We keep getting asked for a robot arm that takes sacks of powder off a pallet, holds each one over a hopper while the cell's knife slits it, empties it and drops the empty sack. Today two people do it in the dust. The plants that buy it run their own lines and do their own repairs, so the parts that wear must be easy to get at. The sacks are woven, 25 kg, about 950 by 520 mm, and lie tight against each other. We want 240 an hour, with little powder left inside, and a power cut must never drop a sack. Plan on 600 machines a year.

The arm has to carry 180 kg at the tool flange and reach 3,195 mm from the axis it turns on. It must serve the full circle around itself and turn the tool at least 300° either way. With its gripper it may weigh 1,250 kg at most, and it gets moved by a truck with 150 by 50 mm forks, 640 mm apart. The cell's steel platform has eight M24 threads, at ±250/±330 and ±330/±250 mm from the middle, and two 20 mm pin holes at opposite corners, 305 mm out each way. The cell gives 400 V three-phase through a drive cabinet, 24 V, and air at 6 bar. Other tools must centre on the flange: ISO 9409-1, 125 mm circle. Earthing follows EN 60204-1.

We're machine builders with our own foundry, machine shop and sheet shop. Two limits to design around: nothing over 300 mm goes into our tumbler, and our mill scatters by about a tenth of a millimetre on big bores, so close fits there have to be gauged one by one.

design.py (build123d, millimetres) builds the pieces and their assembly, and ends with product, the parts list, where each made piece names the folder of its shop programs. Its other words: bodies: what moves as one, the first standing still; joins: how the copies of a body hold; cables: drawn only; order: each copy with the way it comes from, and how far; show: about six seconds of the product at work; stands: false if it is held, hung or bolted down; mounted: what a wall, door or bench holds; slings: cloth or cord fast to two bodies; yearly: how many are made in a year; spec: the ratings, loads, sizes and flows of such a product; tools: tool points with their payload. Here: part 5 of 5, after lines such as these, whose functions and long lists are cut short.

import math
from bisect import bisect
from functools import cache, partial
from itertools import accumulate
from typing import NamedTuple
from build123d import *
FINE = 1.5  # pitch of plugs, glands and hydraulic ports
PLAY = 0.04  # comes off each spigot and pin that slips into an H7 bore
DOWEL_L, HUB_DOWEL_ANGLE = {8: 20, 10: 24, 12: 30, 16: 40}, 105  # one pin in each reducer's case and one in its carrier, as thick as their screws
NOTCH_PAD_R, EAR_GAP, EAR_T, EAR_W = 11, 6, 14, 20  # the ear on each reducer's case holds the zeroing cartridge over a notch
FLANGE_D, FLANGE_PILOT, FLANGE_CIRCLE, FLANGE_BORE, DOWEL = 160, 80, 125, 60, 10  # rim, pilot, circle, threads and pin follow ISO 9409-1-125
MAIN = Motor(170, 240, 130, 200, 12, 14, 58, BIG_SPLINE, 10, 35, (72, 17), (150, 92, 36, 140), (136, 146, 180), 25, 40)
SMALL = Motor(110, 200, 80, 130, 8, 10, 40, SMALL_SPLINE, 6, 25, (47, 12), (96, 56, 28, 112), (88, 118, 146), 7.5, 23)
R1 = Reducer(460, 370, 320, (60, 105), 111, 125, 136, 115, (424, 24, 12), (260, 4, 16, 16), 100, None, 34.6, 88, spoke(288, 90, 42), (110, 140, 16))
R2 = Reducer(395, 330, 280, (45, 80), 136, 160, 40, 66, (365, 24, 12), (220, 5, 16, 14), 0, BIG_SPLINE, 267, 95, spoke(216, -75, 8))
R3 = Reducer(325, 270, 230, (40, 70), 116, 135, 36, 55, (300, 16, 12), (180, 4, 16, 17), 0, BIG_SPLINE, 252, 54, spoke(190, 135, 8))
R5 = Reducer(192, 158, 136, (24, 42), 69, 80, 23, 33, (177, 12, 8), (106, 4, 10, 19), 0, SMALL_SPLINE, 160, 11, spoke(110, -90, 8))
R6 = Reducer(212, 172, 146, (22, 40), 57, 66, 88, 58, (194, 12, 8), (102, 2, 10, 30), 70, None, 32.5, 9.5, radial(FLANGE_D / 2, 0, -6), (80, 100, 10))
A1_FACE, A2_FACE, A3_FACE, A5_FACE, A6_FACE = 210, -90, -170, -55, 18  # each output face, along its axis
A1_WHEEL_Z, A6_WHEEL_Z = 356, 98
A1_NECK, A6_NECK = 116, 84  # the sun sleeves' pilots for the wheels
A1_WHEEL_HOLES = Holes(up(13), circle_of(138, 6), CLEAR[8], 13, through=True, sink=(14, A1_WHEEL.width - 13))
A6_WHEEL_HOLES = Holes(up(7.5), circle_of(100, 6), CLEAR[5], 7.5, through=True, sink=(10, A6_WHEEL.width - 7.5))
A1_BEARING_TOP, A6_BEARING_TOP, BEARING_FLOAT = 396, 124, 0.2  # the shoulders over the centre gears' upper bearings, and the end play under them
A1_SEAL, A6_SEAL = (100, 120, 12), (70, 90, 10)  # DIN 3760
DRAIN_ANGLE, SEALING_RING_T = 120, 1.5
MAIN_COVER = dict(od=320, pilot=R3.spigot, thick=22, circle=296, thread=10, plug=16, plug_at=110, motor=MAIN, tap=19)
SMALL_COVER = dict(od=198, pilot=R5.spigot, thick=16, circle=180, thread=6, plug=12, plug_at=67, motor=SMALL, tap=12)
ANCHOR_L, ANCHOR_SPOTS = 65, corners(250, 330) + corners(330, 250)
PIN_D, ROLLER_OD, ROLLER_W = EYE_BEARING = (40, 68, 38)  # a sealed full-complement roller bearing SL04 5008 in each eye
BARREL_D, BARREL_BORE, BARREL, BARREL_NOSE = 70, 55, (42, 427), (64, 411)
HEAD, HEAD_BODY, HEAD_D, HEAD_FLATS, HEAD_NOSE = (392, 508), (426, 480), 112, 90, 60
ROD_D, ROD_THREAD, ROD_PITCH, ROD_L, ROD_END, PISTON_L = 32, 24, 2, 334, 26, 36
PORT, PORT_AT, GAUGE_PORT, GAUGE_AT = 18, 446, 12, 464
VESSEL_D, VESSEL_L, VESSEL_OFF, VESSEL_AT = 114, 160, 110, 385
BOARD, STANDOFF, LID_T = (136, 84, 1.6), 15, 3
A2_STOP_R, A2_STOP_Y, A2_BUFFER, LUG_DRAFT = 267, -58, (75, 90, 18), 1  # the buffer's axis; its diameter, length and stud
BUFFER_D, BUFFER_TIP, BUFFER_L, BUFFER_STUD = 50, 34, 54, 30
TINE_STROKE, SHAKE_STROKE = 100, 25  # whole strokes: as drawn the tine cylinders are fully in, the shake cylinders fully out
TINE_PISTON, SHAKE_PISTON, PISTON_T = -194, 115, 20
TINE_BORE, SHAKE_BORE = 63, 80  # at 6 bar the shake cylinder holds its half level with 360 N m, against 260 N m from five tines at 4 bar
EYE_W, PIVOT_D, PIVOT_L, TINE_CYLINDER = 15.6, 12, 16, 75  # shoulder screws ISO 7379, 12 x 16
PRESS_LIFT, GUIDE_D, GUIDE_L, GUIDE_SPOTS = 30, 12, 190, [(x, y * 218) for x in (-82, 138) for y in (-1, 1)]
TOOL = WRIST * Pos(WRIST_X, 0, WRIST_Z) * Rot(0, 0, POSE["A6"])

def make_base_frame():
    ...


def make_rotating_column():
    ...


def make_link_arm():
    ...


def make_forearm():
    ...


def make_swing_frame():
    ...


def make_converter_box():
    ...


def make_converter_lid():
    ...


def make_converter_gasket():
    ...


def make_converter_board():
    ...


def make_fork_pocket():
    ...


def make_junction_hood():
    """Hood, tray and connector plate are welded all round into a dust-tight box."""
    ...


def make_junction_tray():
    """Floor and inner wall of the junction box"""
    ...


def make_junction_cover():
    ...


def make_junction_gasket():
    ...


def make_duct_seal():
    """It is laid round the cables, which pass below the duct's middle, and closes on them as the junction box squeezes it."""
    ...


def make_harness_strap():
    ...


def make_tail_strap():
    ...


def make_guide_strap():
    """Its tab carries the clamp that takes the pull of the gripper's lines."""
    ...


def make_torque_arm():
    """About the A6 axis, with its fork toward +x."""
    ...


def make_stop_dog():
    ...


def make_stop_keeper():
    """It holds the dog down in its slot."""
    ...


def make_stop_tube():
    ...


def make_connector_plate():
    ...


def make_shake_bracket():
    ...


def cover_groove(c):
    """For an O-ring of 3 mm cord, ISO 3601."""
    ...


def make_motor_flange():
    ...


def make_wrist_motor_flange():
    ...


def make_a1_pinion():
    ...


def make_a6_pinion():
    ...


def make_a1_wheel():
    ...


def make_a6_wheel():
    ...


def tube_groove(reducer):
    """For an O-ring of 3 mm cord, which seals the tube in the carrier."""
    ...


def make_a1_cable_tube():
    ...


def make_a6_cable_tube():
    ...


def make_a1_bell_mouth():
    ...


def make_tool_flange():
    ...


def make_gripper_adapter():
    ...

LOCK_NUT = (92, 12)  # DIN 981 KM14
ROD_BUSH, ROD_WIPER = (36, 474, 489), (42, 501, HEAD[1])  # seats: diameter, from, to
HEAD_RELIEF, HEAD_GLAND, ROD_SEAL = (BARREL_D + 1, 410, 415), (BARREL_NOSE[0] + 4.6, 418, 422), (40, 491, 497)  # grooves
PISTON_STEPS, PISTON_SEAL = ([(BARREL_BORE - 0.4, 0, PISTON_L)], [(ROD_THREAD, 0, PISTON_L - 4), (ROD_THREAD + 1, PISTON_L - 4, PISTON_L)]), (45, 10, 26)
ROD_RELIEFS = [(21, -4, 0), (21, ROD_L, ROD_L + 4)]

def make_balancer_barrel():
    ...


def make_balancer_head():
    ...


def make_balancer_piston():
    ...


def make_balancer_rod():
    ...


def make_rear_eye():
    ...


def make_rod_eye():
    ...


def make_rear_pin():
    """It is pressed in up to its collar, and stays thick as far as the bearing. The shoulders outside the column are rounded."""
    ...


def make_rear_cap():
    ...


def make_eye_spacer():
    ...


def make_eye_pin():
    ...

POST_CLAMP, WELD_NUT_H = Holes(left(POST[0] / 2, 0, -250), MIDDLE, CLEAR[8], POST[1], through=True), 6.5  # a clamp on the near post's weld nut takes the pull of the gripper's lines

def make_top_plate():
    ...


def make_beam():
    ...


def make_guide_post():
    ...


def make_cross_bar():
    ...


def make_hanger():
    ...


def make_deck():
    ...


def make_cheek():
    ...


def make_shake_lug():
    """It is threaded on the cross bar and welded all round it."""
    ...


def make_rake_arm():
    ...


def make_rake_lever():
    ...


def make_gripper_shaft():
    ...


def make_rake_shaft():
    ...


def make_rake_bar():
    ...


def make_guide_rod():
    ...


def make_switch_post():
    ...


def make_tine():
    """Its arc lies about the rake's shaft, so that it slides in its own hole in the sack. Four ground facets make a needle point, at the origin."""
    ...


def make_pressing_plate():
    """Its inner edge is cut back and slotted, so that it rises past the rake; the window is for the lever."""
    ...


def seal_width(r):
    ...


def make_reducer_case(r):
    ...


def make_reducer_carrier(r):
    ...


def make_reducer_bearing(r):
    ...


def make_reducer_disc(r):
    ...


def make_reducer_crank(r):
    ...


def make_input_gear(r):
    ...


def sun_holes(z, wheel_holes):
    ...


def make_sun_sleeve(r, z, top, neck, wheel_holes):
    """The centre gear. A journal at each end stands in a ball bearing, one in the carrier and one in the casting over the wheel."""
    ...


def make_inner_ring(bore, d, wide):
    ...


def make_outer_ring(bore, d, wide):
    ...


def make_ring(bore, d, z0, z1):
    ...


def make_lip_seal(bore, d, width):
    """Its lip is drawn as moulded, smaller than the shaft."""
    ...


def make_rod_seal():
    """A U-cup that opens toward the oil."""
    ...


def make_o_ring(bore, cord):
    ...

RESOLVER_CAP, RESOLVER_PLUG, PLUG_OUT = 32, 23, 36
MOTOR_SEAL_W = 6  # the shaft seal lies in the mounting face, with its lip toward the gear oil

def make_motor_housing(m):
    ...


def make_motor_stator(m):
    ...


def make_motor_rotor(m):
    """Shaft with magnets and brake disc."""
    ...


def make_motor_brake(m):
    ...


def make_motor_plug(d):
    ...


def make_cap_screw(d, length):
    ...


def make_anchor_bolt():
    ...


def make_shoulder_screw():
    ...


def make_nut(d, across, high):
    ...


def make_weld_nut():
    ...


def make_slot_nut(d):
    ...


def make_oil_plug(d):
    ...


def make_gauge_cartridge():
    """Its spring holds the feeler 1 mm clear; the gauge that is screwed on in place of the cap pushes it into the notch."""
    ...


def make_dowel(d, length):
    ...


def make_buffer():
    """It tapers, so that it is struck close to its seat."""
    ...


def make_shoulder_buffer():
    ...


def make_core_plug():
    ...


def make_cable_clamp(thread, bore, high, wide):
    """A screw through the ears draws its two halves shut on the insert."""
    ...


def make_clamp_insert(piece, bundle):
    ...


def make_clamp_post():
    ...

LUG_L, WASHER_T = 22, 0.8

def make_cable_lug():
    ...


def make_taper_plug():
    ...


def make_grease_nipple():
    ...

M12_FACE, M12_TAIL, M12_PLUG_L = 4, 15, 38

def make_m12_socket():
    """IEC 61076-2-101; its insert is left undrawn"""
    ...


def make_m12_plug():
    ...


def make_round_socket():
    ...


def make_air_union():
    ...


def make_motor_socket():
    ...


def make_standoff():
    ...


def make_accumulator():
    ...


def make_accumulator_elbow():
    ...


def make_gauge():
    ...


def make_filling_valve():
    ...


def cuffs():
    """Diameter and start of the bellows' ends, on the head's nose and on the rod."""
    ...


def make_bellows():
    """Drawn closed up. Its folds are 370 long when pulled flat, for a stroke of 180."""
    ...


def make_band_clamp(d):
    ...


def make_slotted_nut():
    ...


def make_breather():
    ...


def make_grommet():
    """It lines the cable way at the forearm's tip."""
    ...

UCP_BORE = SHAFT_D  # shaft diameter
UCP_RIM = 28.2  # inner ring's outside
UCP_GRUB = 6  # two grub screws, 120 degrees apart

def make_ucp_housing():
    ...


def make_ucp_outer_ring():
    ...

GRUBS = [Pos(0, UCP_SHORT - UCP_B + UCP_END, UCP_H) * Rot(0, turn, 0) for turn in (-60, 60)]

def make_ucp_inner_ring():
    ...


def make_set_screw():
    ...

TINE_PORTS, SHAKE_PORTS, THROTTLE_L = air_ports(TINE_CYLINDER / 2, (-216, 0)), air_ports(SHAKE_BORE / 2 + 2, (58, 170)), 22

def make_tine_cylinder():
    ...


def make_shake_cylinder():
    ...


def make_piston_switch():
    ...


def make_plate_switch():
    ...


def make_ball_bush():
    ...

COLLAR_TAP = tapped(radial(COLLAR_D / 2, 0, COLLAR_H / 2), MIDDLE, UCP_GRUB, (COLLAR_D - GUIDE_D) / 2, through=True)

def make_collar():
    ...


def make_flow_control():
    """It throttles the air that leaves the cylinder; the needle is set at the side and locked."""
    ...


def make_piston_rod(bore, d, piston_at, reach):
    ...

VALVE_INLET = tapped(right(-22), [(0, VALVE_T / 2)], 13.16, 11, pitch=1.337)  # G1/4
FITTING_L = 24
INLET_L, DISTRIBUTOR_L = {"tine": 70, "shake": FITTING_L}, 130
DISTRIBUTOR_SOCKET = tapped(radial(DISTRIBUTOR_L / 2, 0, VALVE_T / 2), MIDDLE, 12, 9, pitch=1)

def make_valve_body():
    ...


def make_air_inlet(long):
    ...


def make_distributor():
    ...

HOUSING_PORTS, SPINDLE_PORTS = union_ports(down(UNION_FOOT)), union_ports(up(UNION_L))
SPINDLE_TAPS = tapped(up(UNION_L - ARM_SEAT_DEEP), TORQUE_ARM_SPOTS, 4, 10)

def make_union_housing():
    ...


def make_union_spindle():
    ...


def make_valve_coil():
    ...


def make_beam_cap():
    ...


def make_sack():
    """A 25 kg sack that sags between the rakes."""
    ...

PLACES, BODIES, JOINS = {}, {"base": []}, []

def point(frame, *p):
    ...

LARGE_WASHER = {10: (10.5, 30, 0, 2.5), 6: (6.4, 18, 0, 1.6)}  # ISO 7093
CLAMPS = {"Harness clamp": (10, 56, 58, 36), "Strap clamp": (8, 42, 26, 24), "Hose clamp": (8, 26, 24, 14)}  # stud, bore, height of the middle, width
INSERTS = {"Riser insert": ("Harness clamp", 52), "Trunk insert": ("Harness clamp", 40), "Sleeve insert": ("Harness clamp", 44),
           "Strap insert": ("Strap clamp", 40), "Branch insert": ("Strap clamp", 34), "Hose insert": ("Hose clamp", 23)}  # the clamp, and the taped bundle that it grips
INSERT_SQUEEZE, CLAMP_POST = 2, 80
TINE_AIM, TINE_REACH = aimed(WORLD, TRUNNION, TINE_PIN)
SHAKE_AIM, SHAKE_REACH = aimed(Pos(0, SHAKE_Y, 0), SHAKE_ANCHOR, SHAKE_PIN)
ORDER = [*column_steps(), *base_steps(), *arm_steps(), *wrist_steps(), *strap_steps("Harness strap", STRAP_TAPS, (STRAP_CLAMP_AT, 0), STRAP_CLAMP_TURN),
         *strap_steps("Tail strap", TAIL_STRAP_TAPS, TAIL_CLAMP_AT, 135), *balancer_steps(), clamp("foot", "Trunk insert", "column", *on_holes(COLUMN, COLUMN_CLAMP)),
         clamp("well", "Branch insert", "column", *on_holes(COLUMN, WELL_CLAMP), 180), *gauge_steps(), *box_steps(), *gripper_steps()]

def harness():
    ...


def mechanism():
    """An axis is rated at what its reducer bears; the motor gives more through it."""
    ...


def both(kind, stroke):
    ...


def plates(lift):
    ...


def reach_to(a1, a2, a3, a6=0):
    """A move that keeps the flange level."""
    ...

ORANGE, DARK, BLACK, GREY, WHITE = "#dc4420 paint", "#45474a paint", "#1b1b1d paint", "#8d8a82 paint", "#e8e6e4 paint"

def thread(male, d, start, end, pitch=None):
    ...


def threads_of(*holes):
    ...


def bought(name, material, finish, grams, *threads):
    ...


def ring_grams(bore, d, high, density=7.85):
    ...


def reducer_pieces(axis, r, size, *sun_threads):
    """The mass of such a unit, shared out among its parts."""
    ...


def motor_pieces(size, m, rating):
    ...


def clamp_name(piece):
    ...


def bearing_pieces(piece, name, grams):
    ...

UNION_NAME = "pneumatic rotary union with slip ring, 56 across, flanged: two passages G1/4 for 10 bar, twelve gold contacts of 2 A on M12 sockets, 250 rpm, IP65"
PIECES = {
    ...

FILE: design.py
    **reducer_pieces("A1", R1, "RV-320C", *threads_of(sun_holes(A1_WHEEL_Z - A1_FACE, A1_WHEEL_HOLES))),
    **reducer_pieces("A2", R2, "RV-700N"),
    **reducer_pieces("A3", R3, "RV-500N"),
    **reducer_pieces("A5", R5, "RV-125N"),
    **reducer_pieces("A6", R6, "RV-50C", *threads_of(sun_holes(A6_WHEEL_Z - A6_FACE, A6_WHEEL_HOLES))),
    **motor_pieces("Main", MAIN, "6 kW, 32 N m, to 5,000 rpm, for seconds 80 N m and 18 kW"),  # a full-speed lift lasts a second; the rating is the mean of a cycle
    **motor_pieces("Wrist", SMALL, "2 kW, 8.5 N m, to 6,000 rpm"),
    **bearing_pieces("A1 wheel", "deep groove ball bearing 61822, 110 x 140 x 16", 500),
    **bearing_pieces("A6 wheel", "deep groove ball bearing 61816, 80 x 100 x 10", 150),
    **bearing_pieces("Eye", "full-complement roller bearing SL04 5008-PP, 40 x 68 x 38, sealed on both sides", 550),
    "A1 tube seal": bought("rotary shaft seal 100 x 120 x 12, type A", "rubber FKM", "black rubber", 60),
    "A6 tube seal": bought("rotary shaft seal 70 x 90 x 10, type A", "rubber FKM", "black rubber", 35),

    "Motor flange O-ring": bought("O-ring 265 x 3", "rubber FKM", "black rubber", 11),
    "Wrist motor flange O-ring": bought("O-ring 153 x 3", "rubber FKM", "black rubber", 6),
    "A1 cable tube O-ring": bought("O-ring 95 x 3", "rubber FKM", "black rubber", 4),
    "A6 cable tube O-ring": bought("O-ring 65 x 3", "rubber FKM", "black rubber", 3),
    "Barrel O-ring": bought("O-ring 63 x 3, 90 Shore", "rubber NBR", "black rubber", 2),
    "Balancer rod O-ring": bought("O-ring 21 x 2.5, 90 Shore", "rubber NBR", "black rubber", 1),
    "Taper plug": bought("taper screw plug DIN906 M10x1", "steel", ORANGE, 4, thread(True, 10, 0, -8, 1)),
    "Grease nipple": bought("grease nipple M8x1, DIN 71412 A, straight", "steel", "zinc steel", 4, thread(True, 8, 0, -5.5, 1)),
    "Bonded seal": bought("bonded seal M6, 6.7 x 11 x 1, nitrile, 400 bar", "steel", "zinc steel", 0.4),
    "Cable lug": bought("crimp ring terminal M8, for earth leads", "copper", "tin", 3),
    "Air regulator": bought("in-line air pressure regulator G1/4, fixed at 4 bar, push-in for tube 10", "zinc", "nickel", 80, thread(True, VALVE_INLET.d, 0, -8, VALVE_INLET.pitch)),
    "Air fitting": bought("push-in fitting G1/4 for tube 10", "brass", "nickel", 25, thread(True, VALVE_INLET.d, 0, -8, VALVE_INLET.pitch)),
    "Flow control": bought("one-way flow control valve G1/4, exhaust throttle, push-in for tube 6", "brass", "nickel", 35, thread(True, TINE_PORTS.d, 0, -8, TINE_PORTS.pitch)),
    "Heavy washer M8": bought("heavy washer DIN 7349 M8", "steel", "zinc steel", 9),
    "Lock washer M8": bought("ribbed lock washer M8, 8.4 x 13 x 0.8", "steel", "blackened steel", 0.5),
    "Toothed washer M8": bought("serrated lock washer DIN 6798 A M8, 8.4 x 15 x 0.8", "steel", "zinc steel", 0.7),
    "Oil plug M16": bought("magnetic screw plug DIN908 M16x1.5", "steel", "zinc steel", 24, thread(True, 16, 0, -12, FINE)),
    "Oil plug M12": bought("magnetic screw plug DIN908 M12x1.5", "steel", "zinc steel", 14, thread(True, 12, 0, -12, FINE)),
    "Sealing ring 16": bought("flat sealing ring DIN 7603 16 x 20 x 1.5, copper, for M16", "copper", "copper", 1.5),
    "Sealing ring 12": bought("flat sealing ring DIN 7603 12 x 16 x 1.5, copper, for M12", "copper", "copper", 1.2),
    "Gauge cartridge": bought("zeroing gauge cartridge M8, with its cap", "steel", "zinc steel", 25, thread(True, 8, 0, -EAR_T)),
    "Buffer": bought("polyurethane stop buffer, conical, 50 x 54 on a shouldered core of class 10.9, stud M24", "steel", "#d9d2c0 plastic", 520, thread(True, 24, 0, -BUFFER_STUD)),
    "Shoulder buffer": bought("solid polyurethane stop buffer 75 x 90, 95 Shore A, on a steel plate with stud M12", "rubber PU", "#d9d2c0 plastic", 620, thread(True, 12, 0, -A2_BUFFER[2])),
    "Core plug": bought("cup plug DIN 443, 56", "steel", ORANGE, 45),
    **{piece: bought(clamp_name(piece), "steel", "blackened steel", grams, thread(True, CLAMPS[piece][0], 0, -12)) for piece, grams in zip(CLAMPS, (190, 80, 45))},
    **{insert: bought(clamp_name(piece), "rubber NBR", "black rubber", ring_grams(bundle - INSERT_SQUEEZE, *CLAMPS[piece][1::2], 1.4)) for insert, (piece, bundle) in INSERTS.items()},
    "Clamp post": bought("hexagon standoff M10 x 80, male and female, with thread sealant", "steel", "zinc steel", 190, thread(True, 10, 0, -12), thread(False, 10, CLAMP_POST, CLAMP_POST - 16)),
    "Rotary union housing": bought(UNION_NAME, "aluminium", BLACK, 840, *threads_of(*HOUSING_PORTS.values())),
    "Rotary union spindle": bought(UNION_NAME, "aluminium", BLACK, 480, *threads_of(SPINDLE_TAPS, *SPINDLE_PORTS.values())),
    "Motor socket": bought("heavy-duty connector, bulkhead housing 24 B with modules of 70 A for the main motors and 20 A for the rest", "aluminium", GREY, 420),
    "Signal socket": bought("circular signal socket M23, 12 poles, thread M20x1.5", "brass", "nickel", 60, thread(True, 20, 0, -14, FINE)),
    "Air union": bought("push-in bulkhead union for tube 10, M20x1.5", "brass", "nickel", 55, thread(True, 20, 0, -20, FINE)),
    "M12 socket": bought("circular connector M12 A, 8 pins, panel, front mount, 30 V, 2 A, screened, with leads", "brass", "nickel", 22,
                         thread(True, 16, 0, -M12_TAIL, FINE), thread(False, 12, M12_FACE, M12_FACE - 9, 1)),
    "M12 plug": bought("circular connector M12 A, 8 pins, screened plug, moulded on its cable", "brass", "nickel", 20, thread(True, 12, 0, -8, 1)),
    "Tool plug": bought("circular connector M12 A, 12 pins, plug, moulded on its cable", "brass", "nickel", 20, thread(True, 12, 0, -8, 1)),
    "Distributor": bought("M12 distributor, 12 pins, for three valve leads and six switch leads", "PA6", "black plastic", 130, *threads_of(DISTRIBUTOR_SOCKET)),
    "Plate switch": bought("inductive proximity sensor 40 x 26 x 12, range 4, 24 V PNP", "PBT", "black plastic", 25),
    "Ball bush": bought("flanged linear ball bush LMH12UU, sealed", "steel", "bright steel", 65),
    "Collar": bought("shaft collar DIN 705 A 12", "steel", "blackened steel", 24, *threads_of(COLLAR_TAP)),
    "Grommet": bought("oval rubber cable bush 76 x 50", "rubber EPDM", "black rubber", 18),
    "Standoff": bought("hexagon standoff M3 x 15, male and female, with thread sealant", "brass", "nickel", 3, thread(True, 3, 0, -5), thread(False, 3, STANDOFF, STANDOFF - 8)),
    "Rod bush": bought("plain bush 32 x 36 x 15, bronze with PTFE", "bronze", "bronze", 26),
    "Barrel nut": bought("slotted lock nut DIN 981 KM14, M70x2", "steel", BLACK, 240, thread(False, BARREL_D, 0, LOCK_NUT[1], ROD_PITCH)),
    "Breather": bought("breather filter M10x1, sintered bronze", "bronze", "bronze", 8, thread(True, 10, 0, -6, 1)),
    "Head band": bought("stepless ear clamp 63 x 7", "stainless steel", "blackened steel", 8),
    "Rod band": bought("stepless ear clamp 35 x 7", "stainless steel", "blackened steel", 5),
    "Piston seal": bought("compact piston seal with guide rings 55 x 45 x 16", "rubber NBR", "black rubber", 16),
    "Rod seal": bought("hydraulic rod seal 32 x 40 x 6, U-cup, 400 bar", "rubber NBR", "black rubber", 4),
    "Rod wiper": bought("rod wiper 32 x 42 x 7, in a steel case", "rubber NBR", "black rubber", 10),
    "Bellows": bought("rod bellows of coated fabric 32 / 60, outside 104, 50 to 270 long, with two screened air holes", "fabric", "black rubber", 110),
    "Accumulator": bought("diaphragm accumulator 0.75 l, 330 bar, M18x1.5", "steel", BLACK, 2600, thread(False, PORT, 0, 16, FINE)),
    "Accumulator elbow": bought("adjustable hydraulic elbow M18x1.5, 400 bar", "steel", "zinc steel", 260, thread(True, PORT, 0, -12, FINE),
                                thread(True, PORT, *[(VESSEL_AT - PORT_AT - x, 0, VESSEL_OFF - HEAD_FLATS / 2) for x in (0, 12)], FINE)),
    "Pressure gauge": bought("pressure gauge 63, 0 to 400 bar, back entry M12x1.5", "stainless steel", "stainless steel", 260, thread(True, GAUGE_PORT, 0, -10, FINE)),
    "Filling valve": bought("hydraulic test coupling M12x1.5, 400 bar", "steel", "zinc steel", 50, thread(True, GAUGE_PORT, 0, -10, FINE)),
    "Pillow block": bought("pillow block, shaft 20, 33 high, bolts 95 apart", "cast iron", DARK, 500),
    "Pillow block outer ring": bought("pillow block, shaft 20, 33 high, bolts 95 apart", "steel", "bright steel", 88),
    "Pillow block inner ring": bought("pillow block, shaft 20, 33 high, bolts 95 apart", "steel", "bright steel", 72,
                                      *[thread(False, UCP_GRUB, point(at, 0, 0, UCP_RIM / 2), point(at, 0, 0, UCP_BORE / 2)) for at in GRUBS]),
    "Tine cylinder": bought("cushioned air cylinder 63 x 100 with front trunnion, rod eye and two piston sensors", "aluminium", "anodised aluminium", 1600, *threads_of(TINE_PORTS),
                            *[thread(False, 10, (0, s * TINE_CYLINDER / 2, 0), (0, s * (TINE_CYLINDER / 2 - 19), 0)) for s in (1, -1)]),
    "Tine piston rod": bought("cushioned air cylinder 63 x 100 with front trunnion, rod eye and two piston sensors", "steel", "chrome", 800),
    "Piston switch": bought("cushioned air cylinder 63 x 100 with front trunnion, rod eye and two piston sensors", "PA6", "black plastic", 4),
    "Shake cylinder": bought("round air cylinder 80 x 25 with end cushions, eyes and an extended rod", "aluminium", "#24505c paint", 1500, *threads_of(SHAKE_PORTS)),
    "Shake piston rod": bought("round air cylinder 80 x 25 with end cushions, eyes and an extended rod", "steel", "chrome", 850),
    "Valve body": bought("pneumatic solenoid valve 5/2, spring return, G1/4, 24 V DC, with twin push-in fittings", "aluminium", "aluminium", 170, *threads_of(VALVE_INLET)),
    "Valve coil": bought("pneumatic solenoid valve 5/2, spring return, G1/4, 24 V DC, with twin push-in fittings", "PA6", "black plastic", 98),
    "Tine valve body": bought("pneumatic solenoid valve 5/2, bistable with two coils and a detent, G1/4, 24 V DC, with twin push-in fittings", "aluminium", "aluminium", 170, *threads_of(VALVE_INLET)),
    "Tine valve coil": bought("pneumatic solenoid valve 5/2, bistable with two coils and a detent, G1/4, 24 V DC, with twin push-in fittings", "PA6", "black plastic", 98),
    "Beam cap": bought("end cap for profile 40 x 80", "PA6", "black plastic", 10),
    "Slot nut M8": bought("T-slot nut for profile, slot 8, M8", "steel", "zinc steel", 12, thread(False, 8, 1.2, -6.4)),
    "Slot nut M4": bought("T-slot nut for profile, slot 8, M4", "steel", "zinc steel", 14, thread(False, 4, 1.2, -6.4)),
    "Shoulder screw": bought("shoulder screw ISO 7379 12 x 16, M10, with locking patch", "steel", "blackened steel", 38, thread(True, 10, -PIVOT_L, -PIVOT_L - 16)),
    "Large washer M10": bought("large washer ISO 7093 M10", "steel", "zinc steel", 12),
    "Large washer M6": bought("large washer ISO 7093 M6", "steel", "zinc steel", 3),
    "Anchor bolt": {"bought": f"ISO4017 M24x{ANCHOR_L}"},
    "Anchor washer": {"bought": "ISO7089 M24"},
    "Washer M8": {"bought": "ISO7089 M8"},
    "Jam nut M10": {"bought": "ISO4035 M10"},
    "Nut M8": {"bought": "ISO4032 M8"},
    "Weld nut M8": bought("hexagon weld nut DIN 929 M8", "steel", WHITE, 5, thread(False, 8, 0, WELD_NUT_H)),
    "Set screw": {"bought": "ISO4026 M6x6"},
    "Dowel pin": {"bought": "ISO2338 10x40"},
    **{f"Dowel pin {d}x{length}": {"bought": f"ISO2338 {d}x{length}"} for d, length in DOWEL_L.items()},
    "Sack": {**bought("woven sack of powder, 25 kg", "fabric", "#a59c8c fabric", 25000), "prop": True},
    **{name: {"bought": name.replace("Screw", "ISO4762")} for name in PLACES if name.startswith("Screw M")},
    **{f"Screw {size}": {"bought": f"ISO4762 {size}", "finish": ORANGE} for size in ("M12x55", "M12x65")},  # the reducers' rings are painted with the arm
    **{f"Screw {size}": {"bought": f"ISO4762 {size}", "finish": "zinc steel"} for size in ("M6x12", "M8x16", "M8x45")},
}


def placed(piece, part):
    return [at * part for at in PLACES[piece]]


if __name__ == "__main__":
    assembly = Compound(children=[
        *placed("Base frame", make_base_frame()),  # Base frame
        *placed("Fork pocket", make_fork_pocket()),  # Fork pocket
        *placed("Junction hood", make_junction_hood()),  # Junction hood
        *placed("Connector plate", make_connector_plate()),  # Connector plate
        *placed("Rotating column", make_rotating_column()),  # Rotating column
        *placed("Link arm", make_link_arm()),  # Link arm
        *placed("Forearm", make_forearm()),  # Forearm
        *placed("Swing frame", make_swing_frame()),  # Swing frame
        *placed("Motor flange", make_motor_flange()),  # Motor flange
        *placed("Wrist motor flange", make_wrist_motor_flange()),  # Wrist motor flange
        *placed("A1 pinion", make_a1_pinion()),  # A1 pinion
        *placed("A1 wheel", make_a1_wheel()),  # A1 wheel
        *placed("A6 pinion", make_a6_pinion()),  # A6 pinion
        *placed("A6 wheel", make_a6_wheel()),  # A6 wheel
        *placed("A1 cable tube", make_a1_cable_tube()),  # A1 cable tube
        *placed("A6 cable tube", make_a6_cable_tube()),  # A6 cable tube
        *placed("Tool flange", make_tool_flange()),  # Tool flange
        *placed("Rear eye", make_rear_eye()),  # Rear eye
        *placed("Balancer barrel", make_balancer_barrel()),  # Balancer barrel
        *placed("Balancer head", make_balancer_head()),  # Balancer head
        *placed("Balancer piston", make_balancer_piston()),  # Balancer piston
        *placed("Balancer rod", make_balancer_rod()),  # Balancer rod
        *placed("Rod eye", make_rod_eye()),  # Rod eye
        *placed("Rear pin", make_rear_pin()),  # Rear pin
        *placed("Rear cap", make_rear_cap()),  # Rear cap
        *placed("Eye pin", make_eye_pin()),  # Eye pin
        *placed("Converter box", make_converter_box()),  # Converter box
        *placed("Converter lid", make_converter_lid()),  # Converter lid
        *placed("Converter board", make_converter_board()),  # Converter board
        *placed("Gripper adapter", make_gripper_adapter()),  # Gripper adapter
        *placed("Top plate", make_top_plate()),  # Top plate
        *placed("Beam", make_beam()),  # Beam
        *placed("Guide post", make_guide_post()),  # Guide post
        *placed("Shake bracket", make_shake_bracket()),  # Shake bracket
        *placed("Deck", make_deck()),  # Deck
        *placed("Hanger", make_hanger()),  # Hanger
        *placed("Cheek", make_cheek()),  # Cheek
        *placed("Cross bar", make_cross_bar()),  # Cross bar
        *placed("Shake lug", make_shake_lug()),  # Shake lug
        *placed("Gripper shaft", make_gripper_shaft()),  # Gripper shaft
        *placed("Rake bar", make_rake_bar()),  # Rake bar
        *placed("Rake arm", make_rake_arm()),  # Rake arm
        *placed("Rake lever", make_rake_lever()),  # Rake lever
        *placed("Tine", make_tine()),  # Tine
        *placed("Pressing plate", make_pressing_plate()),  # Pressing plate
        *placed("Converter gasket", make_converter_gasket()),  # Converter gasket
        *placed("Junction tray", make_junction_tray()),  # Junction tray
        *placed("Junction cover", make_junction_cover()),  # Junction cover
        *placed("Junction gasket", make_junction_gasket()),  # Junction gasket
        *placed("Duct seal", make_duct_seal()),  # Duct seal
        *placed("Stop dog", make_stop_dog()),  # Stop dog
        *placed("Stop keeper", make_stop_keeper()),  # Stop keeper
        *placed("Eye spacer", make_eye_spacer()),  # Eye spacer
        *placed("Harness strap", make_harness_strap()),  # Harness strap
        *placed("Tail strap", make_tail_strap()),  # Tail strap
        *placed("Guide strap", make_guide_strap()),  # Guide strap
        *placed("Stop tube", make_stop_tube()),  # Stop tube
        *placed("A1 bell mouth", make_a1_bell_mouth()),  # A1 bell mouth
        *placed("Torque arm", make_torque_arm()),  # Torque arm
        *placed("Guide rod", make_guide_rod()),  # Guide rod
        *placed("Switch post", make_switch_post()),  # Switch post
        *placed("Rake shaft", make_rake_shaft()),  # Rake shaft
        *placed("A1 reducer case", make_reducer_case(R1)),  # A1 reducer case
        *placed("A1 reducer carrier", make_reducer_carrier(R1)),  # A1 reducer carrier
        *placed("A1 main bearing", make_reducer_bearing(R1)),  # A1 main bearing
        *placed("A1 cycloid disc", make_reducer_disc(R1)),  # A1 cycloid disc
        *placed("A1 crank", make_reducer_crank(R1)),  # A1 crank
        *placed("A1 sun gear", make_sun_sleeve(R1, A1_WHEEL_Z - A1_FACE, A1_BEARING_TOP - A1_FACE, A1_NECK, A1_WHEEL_HOLES)),  # A1 sun gear
        *placed("A1 reducer seal", make_lip_seal(R1.carrier, R1.carrier + 10, seal_width(R1))),  # A1 reducer seal
        *placed("A1 reducer O-ring", make_o_ring(R1.spigot - 3.2, 2)),  # A1 reducer O-ring
        *placed("A1 sun inner ring", make_inner_ring(*R1.bearing)),  # A1 sun inner ring
        *placed("A1 sun outer ring", make_outer_ring(*R1.bearing)),  # A1 sun outer ring
        *placed("A1 wheel inner ring", make_inner_ring(*R1.bearing)),  # A1 wheel inner ring
        *placed("A1 wheel outer ring", make_outer_ring(*R1.bearing)),  # A1 wheel outer ring
        *placed("A2 reducer case", make_reducer_case(R2)),  # A2 reducer case
        *placed("A2 reducer carrier", make_reducer_carrier(R2)),  # A2 reducer carrier
        *placed("A2 main bearing", make_reducer_bearing(R2)),  # A2 main bearing
        *placed("A2 cycloid disc", make_reducer_disc(R2)),  # A2 cycloid disc
        *placed("A2 crank", make_reducer_crank(R2)),  # A2 crank
        *placed("A2 sun gear", make_input_gear(R2)),  # A2 sun gear
        *placed("A2 reducer seal", make_lip_seal(R2.carrier, R2.carrier + 10, seal_width(R2))),  # A2 reducer seal
        *placed("A2 reducer O-ring", make_o_ring(R2.spigot - 3.2, 2)),  # A2 reducer O-ring
        *placed("A2 carrier O-ring", make_o_ring(R2.carrier - 14, 2)),  # A2 carrier O-ring
        *placed("A3 reducer case", make_reducer_case(R3)),  # A3 reducer case
        *placed("A3 reducer carrier", make_reducer_carrier(R3)),  # A3 reducer carrier
        *placed("A3 main bearing", make_reducer_bearing(R3)),  # A3 main bearing
        *placed("A3 cycloid disc", make_reducer_disc(R3)),  # A3 cycloid disc
        *placed("A3 crank", make_reducer_crank(R3)),  # A3 crank
        *placed("A3 sun gear", make_input_gear(R3)),  # A3 sun gear
        *placed("A3 reducer seal", make_lip_seal(R3.carrier, R3.carrier + 10, seal_width(R3))),  # A3 reducer seal
        *placed("A3 reducer O-ring", make_o_ring(R3.spigot - 3.2, 2)),  # A3 reducer O-ring
        *placed("A3 carrier O-ring", make_o_ring(R3.carrier - 14, 2)),  # A3 carrier O-ring
        *placed("A5 reducer case", make_reducer_case(R5)),  # A5 reducer case
        *placed("A5 reducer carrier", make_reducer_carrier(R5)),  # A5 reducer carrier
        *placed("A5 main bearing", make_reducer_bearing(R5)),  # A5 main bearing
        *placed("A5 cycloid disc", make_reducer_disc(R5)),  # A5 cycloid disc
        *placed("A5 crank", make_reducer_crank(R5)),  # A5 crank
        *placed("A5 sun gear", make_input_gear(R5)),  # A5 sun gear
        *placed("A5 reducer seal", make_lip_seal(R5.carrier, R5.carrier + 10, seal_width(R5))),  # A5 reducer seal
        *placed("A5 reducer O-ring", make_o_ring(R5.spigot - 3.2, 2)),  # A5 reducer O-ring
        *placed("A5 carrier O-ring", make_o_ring(R5.carrier - 14, 2)),  # A5 carrier O-ring
        *placed("A6 reducer case", make_reducer_case(R6)),  # A6 reducer case
        *placed("A6 reducer carrier", make_reducer_carrier(R6)),  # A6 reducer carrier
        *placed("A6 main bearing", make_reducer_bearing(R6)),  # A6 main bearing
        *placed("A6 cycloid disc", make_reducer_disc(R6)),  # A6 cycloid disc
        *placed("A6 crank", make_reducer_crank(R6)),  # A6 crank
        *placed("A6 sun gear", make_sun_sleeve(R6, A6_WHEEL_Z - A6_FACE, A6_BEARING_TOP - A6_FACE, A6_NECK, A6_WHEEL_HOLES)),  # A6 sun gear
        *placed("A6 reducer seal", make_lip_seal(R6.carrier, R6.carrier + 10, seal_width(R6))),  # A6 reducer seal
        *placed("A6 reducer O-ring", make_o_ring(R6.spigot - 3.2, 2)),  # A6 reducer O-ring
        *placed("A6 sun inner ring", make_inner_ring(*R6.bearing)),  # A6 sun inner ring
        *placed("A6 sun outer ring", make_outer_ring(*R6.bearing)),  # A6 sun outer ring
        *placed("A6 wheel inner ring", make_inner_ring(*R6.bearing)),  # A6 wheel inner ring
        *placed("A6 wheel outer ring", make_outer_ring(*R6.bearing)),  # A6 wheel outer ring
        *placed("Main motor housing", make_motor_housing(MAIN)),  # Main motor housing
        *placed("Main motor stator", make_motor_stator(MAIN)),  # Main motor stator
        *placed("Main motor rotor", make_motor_rotor(MAIN)),  # Main motor rotor
        *placed("Main motor brake", make_motor_brake(MAIN)),  # Main motor brake
        *placed("Main motor bearing", make_ring(MAIN.journal, MAIN.bearing[0], 0, MAIN.bearing[1])),  # Main motor bearing
        *placed("Main motor seal", make_lip_seal(MAIN.journal, MAIN.journal + 12, MOTOR_SEAL_W)),  # Main motor seal
        *placed("Main motor resolver", make_ring(MAIN.journal + 1, MAIN.side / 2 - 4, MAIN.length - RESOLVER_CAP, MAIN.length - 10)),  # Main motor resolver
        *placed("Main motor plug", make_motor_plug(MAIN.plug)),  # Main motor plug
        *placed("Main resolver plug", make_motor_plug(RESOLVER_PLUG)),  # Main resolver plug
        *placed("Main motor O-ring", make_o_ring(MAIN.pilot - 2.4, 1.5)),  # Main motor O-ring
        *placed("Wrist motor housing", make_motor_housing(SMALL)),  # Wrist motor housing
        *placed("Wrist motor stator", make_motor_stator(SMALL)),  # Wrist motor stator
        *placed("Wrist motor rotor", make_motor_rotor(SMALL)),  # Wrist motor rotor
        *placed("Wrist motor brake", make_motor_brake(SMALL)),  # Wrist motor brake
        *placed("Wrist motor bearing", make_ring(SMALL.journal, SMALL.bearing[0], 0, SMALL.bearing[1])),  # Wrist motor bearing
        *placed("Wrist motor seal", make_lip_seal(SMALL.journal, SMALL.journal + 12, MOTOR_SEAL_W)),  # Wrist motor seal
        *placed("Wrist motor resolver", make_ring(SMALL.journal + 1, SMALL.side / 2 - 4, SMALL.length - RESOLVER_CAP, SMALL.length - 10)),  # Wrist motor resolver
        *placed("Wrist motor plug", make_motor_plug(SMALL.plug)),  # Wrist motor plug
        *placed("Wrist resolver plug", make_motor_plug(RESOLVER_PLUG)),  # Wrist resolver plug
        *placed("Wrist motor O-ring", make_o_ring(SMALL.pilot - 2.4, 1.5)),  # Wrist motor O-ring
        *placed("A1 tube seal", make_lip_seal(*A1_SEAL)),  # A1 tube seal
        *placed("A6 tube seal", make_lip_seal(*A6_SEAL)),  # A6 tube seal
        *placed("Motor flange O-ring", make_o_ring(cover_groove(MAIN_COVER)[0], 3)),  # Motor flange O-ring
        *placed("Wrist motor flange O-ring", make_o_ring(cover_groove(SMALL_COVER)[0], 3)),  # Wrist motor flange O-ring
        *placed("A1 cable tube O-ring", make_o_ring(tube_groove(R1)[0], 3)),  # A1 cable tube O-ring
        *placed("A6 cable tube O-ring", make_o_ring(tube_groove(R6)[0], 3)),  # A6 cable tube O-ring
        *placed("Barrel O-ring", make_o_ring(HEAD_GLAND[0] - 6, 3)),  # Barrel O-ring
        *placed("Balancer rod O-ring", make_o_ring(ROD_RELIEFS[0][0], 2.5)),  # Balancer rod O-ring
        *placed("Taper plug", make_taper_plug()),  # Taper plug
        *placed("Grease nipple", make_grease_nipple()),  # Grease nipple
        *placed("Bonded seal", make_ring(6.7, 11, 0, 1)),  # Bonded seal
        *placed("Cable lug", make_cable_lug()),  # Cable lug
        *placed("Air regulator", make_air_inlet(INLET_L["tine"])),  # Air regulator
        *placed("Air fitting", make_air_inlet(FITTING_L)),  # Air fitting
        *placed("Flow control", make_flow_control()),  # Flow control
        *placed("Heavy washer M8", make_ring(8.4, 21, 0, 4)),  # Heavy washer M8
        *placed("Lock washer M8", make_ring(8.4, 13, 0, WASHER_T)),  # Lock washer M8
        *placed("Toothed washer M8", make_ring(8.4, 15, 0, WASHER_T)),  # Toothed washer M8
        *placed("Oil plug M16", make_oil_plug(16)),  # Oil plug M16
        *placed("Oil plug M12", make_oil_plug(12)),  # Oil plug M12
        *placed("Sealing ring 16", make_ring(16.2, 20, 0, SEALING_RING_T)),  # Sealing ring 16
        *placed("Sealing ring 12", make_ring(12.2, 16, 0, SEALING_RING_T)),  # Sealing ring 12
        *placed("Gauge cartridge", make_gauge_cartridge()),  # Gauge cartridge
        *placed("Buffer", make_buffer()),  # Buffer
        *placed("Shoulder buffer", make_shoulder_buffer()),  # Shoulder buffer
        *placed("Core plug", make_core_plug()),  # Core plug
        *placed("Clamp post", make_clamp_post()),  # Clamp post
        *placed("Rotary union housing", make_union_housing()),  # Rotary union housing
        *placed("Rotary union spindle", make_union_spindle()),  # Rotary union spindle
        *placed("Harness clamp", make_cable_clamp(*CLAMPS["Harness clamp"])),  # Harness clamp
        *placed("Strap clamp", make_cable_clamp(*CLAMPS["Strap clamp"])),  # Strap clamp
        *placed("Hose clamp", make_cable_clamp(*CLAMPS["Hose clamp"])),  # Hose clamp
        *placed("Riser insert", make_clamp_insert(*INSERTS["Riser insert"])),  # Riser insert
        *placed("Trunk insert", make_clamp_insert(*INSERTS["Trunk insert"])),  # Trunk insert
        *placed("Sleeve insert", make_clamp_insert(*INSERTS["Sleeve insert"])),  # Sleeve insert
        *placed("Strap insert", make_clamp_insert(*INSERTS["Strap insert"])),  # Strap insert
        *placed("Branch insert", make_clamp_insert(*INSERTS["Branch insert"])),  # Branch insert
        *placed("Hose insert", make_clamp_insert(*INSERTS["Hose insert"])),  # Hose insert
        *placed("Motor socket", make_motor_socket()),  # Motor socket
        *placed("Signal socket", make_round_socket()),  # Signal socket
        *placed("Air union", make_air_union()),  # Air union
        *placed("M12 socket", make_m12_socket()),  # M12 socket
        *placed("M12 plug", make_m12_plug()),  # M12 plug
        *placed("Distributor", make_distributor()),  # Distributor
        *placed("Tool plug", make_m12_plug()),  # Tool plug
        *placed("Plate switch", make_plate_switch()),  # Plate switch
        *placed("Piston switch", make_piston_switch()),  # Piston switch
        *placed("Ball bush", make_ball_bush()),  # Ball bush
        *placed("Collar", make_collar()),  # Collar
        *placed("Grommet", make_grommet()),  # Grommet
        *placed("Standoff", make_standoff()),  # Standoff
        *placed("Eye inner ring", make_inner_ring(*EYE_BEARING)),  # Eye inner ring
        *placed("Eye outer ring", make_outer_ring(*EYE_BEARING)),  # Eye outer ring
        *placed("Rod bush", make_ring(ROD_D, ROD_BUSH[0] + PLAY, *ROD_BUSH[1:])),  # Rod bush
        *placed("Barrel nut", make_slotted_nut()),  # Barrel nut
        *placed("Breather", make_breather()),  # Breather
        *placed("Head band", make_band_clamp(cuffs()[0][0])),  # Head band
        *placed("Rod band", make_band_clamp(cuffs()[1][0])),  # Rod band
        *placed("Piston seal", make_ring(PISTON_SEAL[0], BARREL_BORE + 1.4, *PISTON_SEAL[1:])),  # Piston seal
        *placed("Rod seal", make_rod_seal()),  # Rod seal
        *placed("Rod wiper", make_ring(ROD_D - 0.7, *ROD_WIPER)),  # Rod wiper
        *placed("Bellows", make_bellows()),  # Bellows
        *placed("Accumulator", make_accumulator()),  # Accumulator
        *placed("Accumulator elbow", make_accumulator_elbow()),  # Accumulator elbow
        *placed("Pressure gauge", make_gauge()),  # Pressure gauge
        *placed("Filling valve", make_filling_valve()),  # Filling valve
        *placed("Pillow block", make_ucp_housing()),  # Pillow block
        *placed("Pillow block outer ring", make_ucp_outer_ring()),  # Pillow block outer ring
        *placed("Pillow block inner ring", make_ucp_inner_ring()),  # Pillow block inner ring
        *placed("Tine cylinder", make_tine_cylinder()),  # Tine cylinder
        *placed("Tine piston rod", make_piston_rod(TINE_BORE, 20, TINE_PISTON, TINE_REACH)),  # Tine piston rod
        *placed("Shake cylinder", make_shake_cylinder()),  # Shake cylinder
        *placed("Shake piston rod", make_piston_rod(SHAKE_BORE, 20, SHAKE_PISTON, SHAKE_REACH)),  # Shake piston rod
        *placed("Valve body", make_valve_body()),  # Valve body
        *placed("Valve coil", make_valve_coil()),  # Valve coil
        *placed("Tine valve body", make_valve_body()),  # Tine valve body
        *placed("Tine valve coil", make_valve_coil()),  # Tine valve coil
        *placed("Beam cap", make_beam_cap()),  # Beam cap
        *placed("Slot nut M8", make_slot_nut(8)),  # Slot nut M8
        *placed("Slot nut M4", make_slot_nut(4)),  # Slot nut M4
        *placed("Shoulder screw", make_shoulder_screw()),  # Shoulder screw
        *placed("Large washer M10", make_ring(*LARGE_WASHER[10])),  # Large washer M10
        *placed("Large washer M6", make_ring(*LARGE_WASHER[6])),  # Large washer M6
        *placed("Anchor bolt", make_anchor_bolt()),  # Anchor bolt
        *placed("Anchor washer", make_ring(25, 44, 0, 4)),  # Anchor washer
        *placed("Washer M8", make_ring(8.4, 16, 0, 1.6)),  # Washer M8
        *placed("Jam nut M10", make_nut(10, 16, 5)),  # Jam nut M10
        *placed("Nut M8", make_nut(8, 13, 6.8)),  # Nut M8
        *placed("Weld nut M8", make_weld_nut()),  # Weld nut M8
        *placed("Set screw", make_set_screw()),  # Set screw
        *placed("Dowel pin", make_dowel(DOWEL, 40)),  # Dowel pin
        *placed("Dowel pin 8x20", make_dowel(8, 20)),  # Dowel pin 8x20
        *placed("Dowel pin 10x24", make_dowel(10, 24)),  # Dowel pin 10x24

        *placed("Dowel pin 12x30", make_dowel(12, 30)),  # Dowel pin 12x30
        *placed("Dowel pin 16x40", make_dowel(16, 40)),  # Dowel pin 16x40
        *placed("Screw M3x8", make_cap_screw(3, 8)),  # Screw M3x8
        *placed("Screw M4x10", make_cap_screw(4, 10)),  # Screw M4x10
        *placed("Screw M4x12", make_cap_screw(4, 12)),  # Screw M4x12
        *placed("Screw M4x16", make_cap_screw(4, 16)),  # Screw M4x16
        *placed("Screw M4x30", make_cap_screw(4, 30)),  # Screw M4x30
        *placed("Screw M5x16", make_cap_screw(5, 16)),  # Screw M5x16
        *placed("Screw M6x12", make_cap_screw(6, 12)),  # Screw M6x12
        *placed("Screw M6x16", make_cap_screw(6, 16)),  # Screw M6x16
        *placed("Screw M6x25", make_cap_screw(6, 25)),  # Screw M6x25
        *placed("Screw M6x30", make_cap_screw(6, 30)),  # Screw M6x30
        *placed("Screw M8x16", make_cap_screw(8, 16)),  # Screw M8x16
        *placed("Screw M8x20", make_cap_screw(8, 20)),  # Screw M8x20
        *placed("Screw M8x25", make_cap_screw(8, 25)),  # Screw M8x25
        *placed("Screw M8x30", make_cap_screw(8, 30)),  # Screw M8x30
        *placed("Screw M8x35", make_cap_screw(8, 35)),  # Screw M8x35
        *placed("Screw M8x45", make_cap_screw(8, 45)),  # Screw M8x45
        *placed("Screw M10x20", make_cap_screw(10, 20)),  # Screw M10x20
        *placed("Screw M10x40", make_cap_screw(10, 40)),  # Screw M10x40
        *placed("Screw M10x90", make_cap_screw(10, 90)),  # Screw M10x90
        *placed("Screw M12x30", make_cap_screw(12, 30)),  # Screw M12x30
        *placed("Screw M12x35", make_cap_screw(12, 35)),  # Screw M12x35
        *placed("Screw M10x45", make_cap_screw(10, 45)),  # Screw M10x45
        *placed("Screw M12x55", make_cap_screw(12, 55)),  # Screw M12x55
        *placed("Screw M12x65", make_cap_screw(12, 65)),  # Screw M12x65
        *placed("Screw M16x60", make_cap_screw(16, 60)),  # Screw M16x60
        *placed("Screw M16x140", make_cap_screw(16, 140)),  # Screw M16x140
        *placed("Screw M16x160", make_cap_screw(16, 160)),  # Screw M16x160
        *placed("Sack", make_sack()),  # Sack
    ])

product = {
    "name": "Five-axis palletising robot with sack-emptying gripper",
    "yearly": 600,
    "pieces": PIECES,
    "bodies": BODIES,
    "joins": JOINS,
    # The controller keeps the flange level with A5, and bars the poses in which links would meet. The robot works behind a fence.
    **mechanism(),
    "slings": [["Bellows-1", "balancer", "balancer rod"]],
    "tools": [{"on": "Tool flange-1", "at": point(TOOL), "payload_kg": 180}],
    # Rails. All come from the controller's cabinet, which is left out with its amplifiers and its two-channel stop circuit; a stop cuts the amplifiers and the brake rail.
    #   400 V three-phase, motor socket: A1, A2, A3 22 A (55 A peak) on 70 A contacts, screened 4 x 6 mm2 for 90 C (24 A in this bundle at 40 C) and M40 plugs;
    #     A5, A6 6 A (18 A peak) on 20 A contacts, screened 4 x 1.5 mm2 and M23 plugs.
    #   24 V brakes, motor socket: 1.5 A for each main motor, 0.7 A for each wrist motor, on a pair in that motor's cable.
    #   24 V 0.5 A, data socket: the converter board, by the grey data cable. Each resolver and winding sensor has a screened cable from its plug to an M12 socket on the converter box.
    #   24 V 0.5 A, tool socket: three valve coils on outputs, two plate switches and four piston switches on inputs, by the thin grey cable of 12 cores to the rotary union's slip ring, and a like one on to the distributor.
    #     Without current the bistable valve leaves the rakes where they are, hooked or open, and the other springs back and holds the plates level.
    #   Earth: a core in each motor's cable, and green-yellow leads from the connector plate's three studs to the motor socket, the base frame and the link arm.
    #   Air at 6 bar from the cell's lockable dump valve, two unions: a blue tube through a passage of the rotary union to each valve, black tubes on to the cylinders. A regulator gives the tine valve 4 bar: 105 to 135 N on each tine.
    #     Flow controls hold the shake to 100 mm/s, so that with half a sack it brings 1 J to the cylinder's end cushion.
    "cables": harness(),
    "order": ORDER,
    "show": [*[{"move": both("shake", stroke), "seconds": 0.4} for stroke in (0.2 - SHAKE_STROKE, -0.2) * 3],  # empties the sack
             {"move": reach_to(-75, 50, -4, 60), "seconds": 1.8}, {"move": both("tine", TINE_STROKE), "seconds": 0.6},  # lets it go
             {"move": plates(PRESS_LIFT / 2), "seconds": 0.3}, {"move": both("tine", 0), "seconds": 0.6}, {"move": plates(0), "seconds": 0.3},  # feels the next one, and hooks it
             {"move": reach_to(-35, 22, -35, 30), "seconds": 1}, {"move": reach_to(0, 0, 0), "seconds": 1}],
    "stands": False,
    "mounted": ["Base frame-1", *[f"Anchor bolt-{k + 1}" for k in range(len(ANCHOR_SPOTS))]],
    "spec": {"grams": 1017000 + 75000,
             "mates": [["Tool flange-1", f"PCD {FLANGE_CIRCLE}"]], "loads": [{"in": "Balancer barrel-1", "bar": 250}]},
}
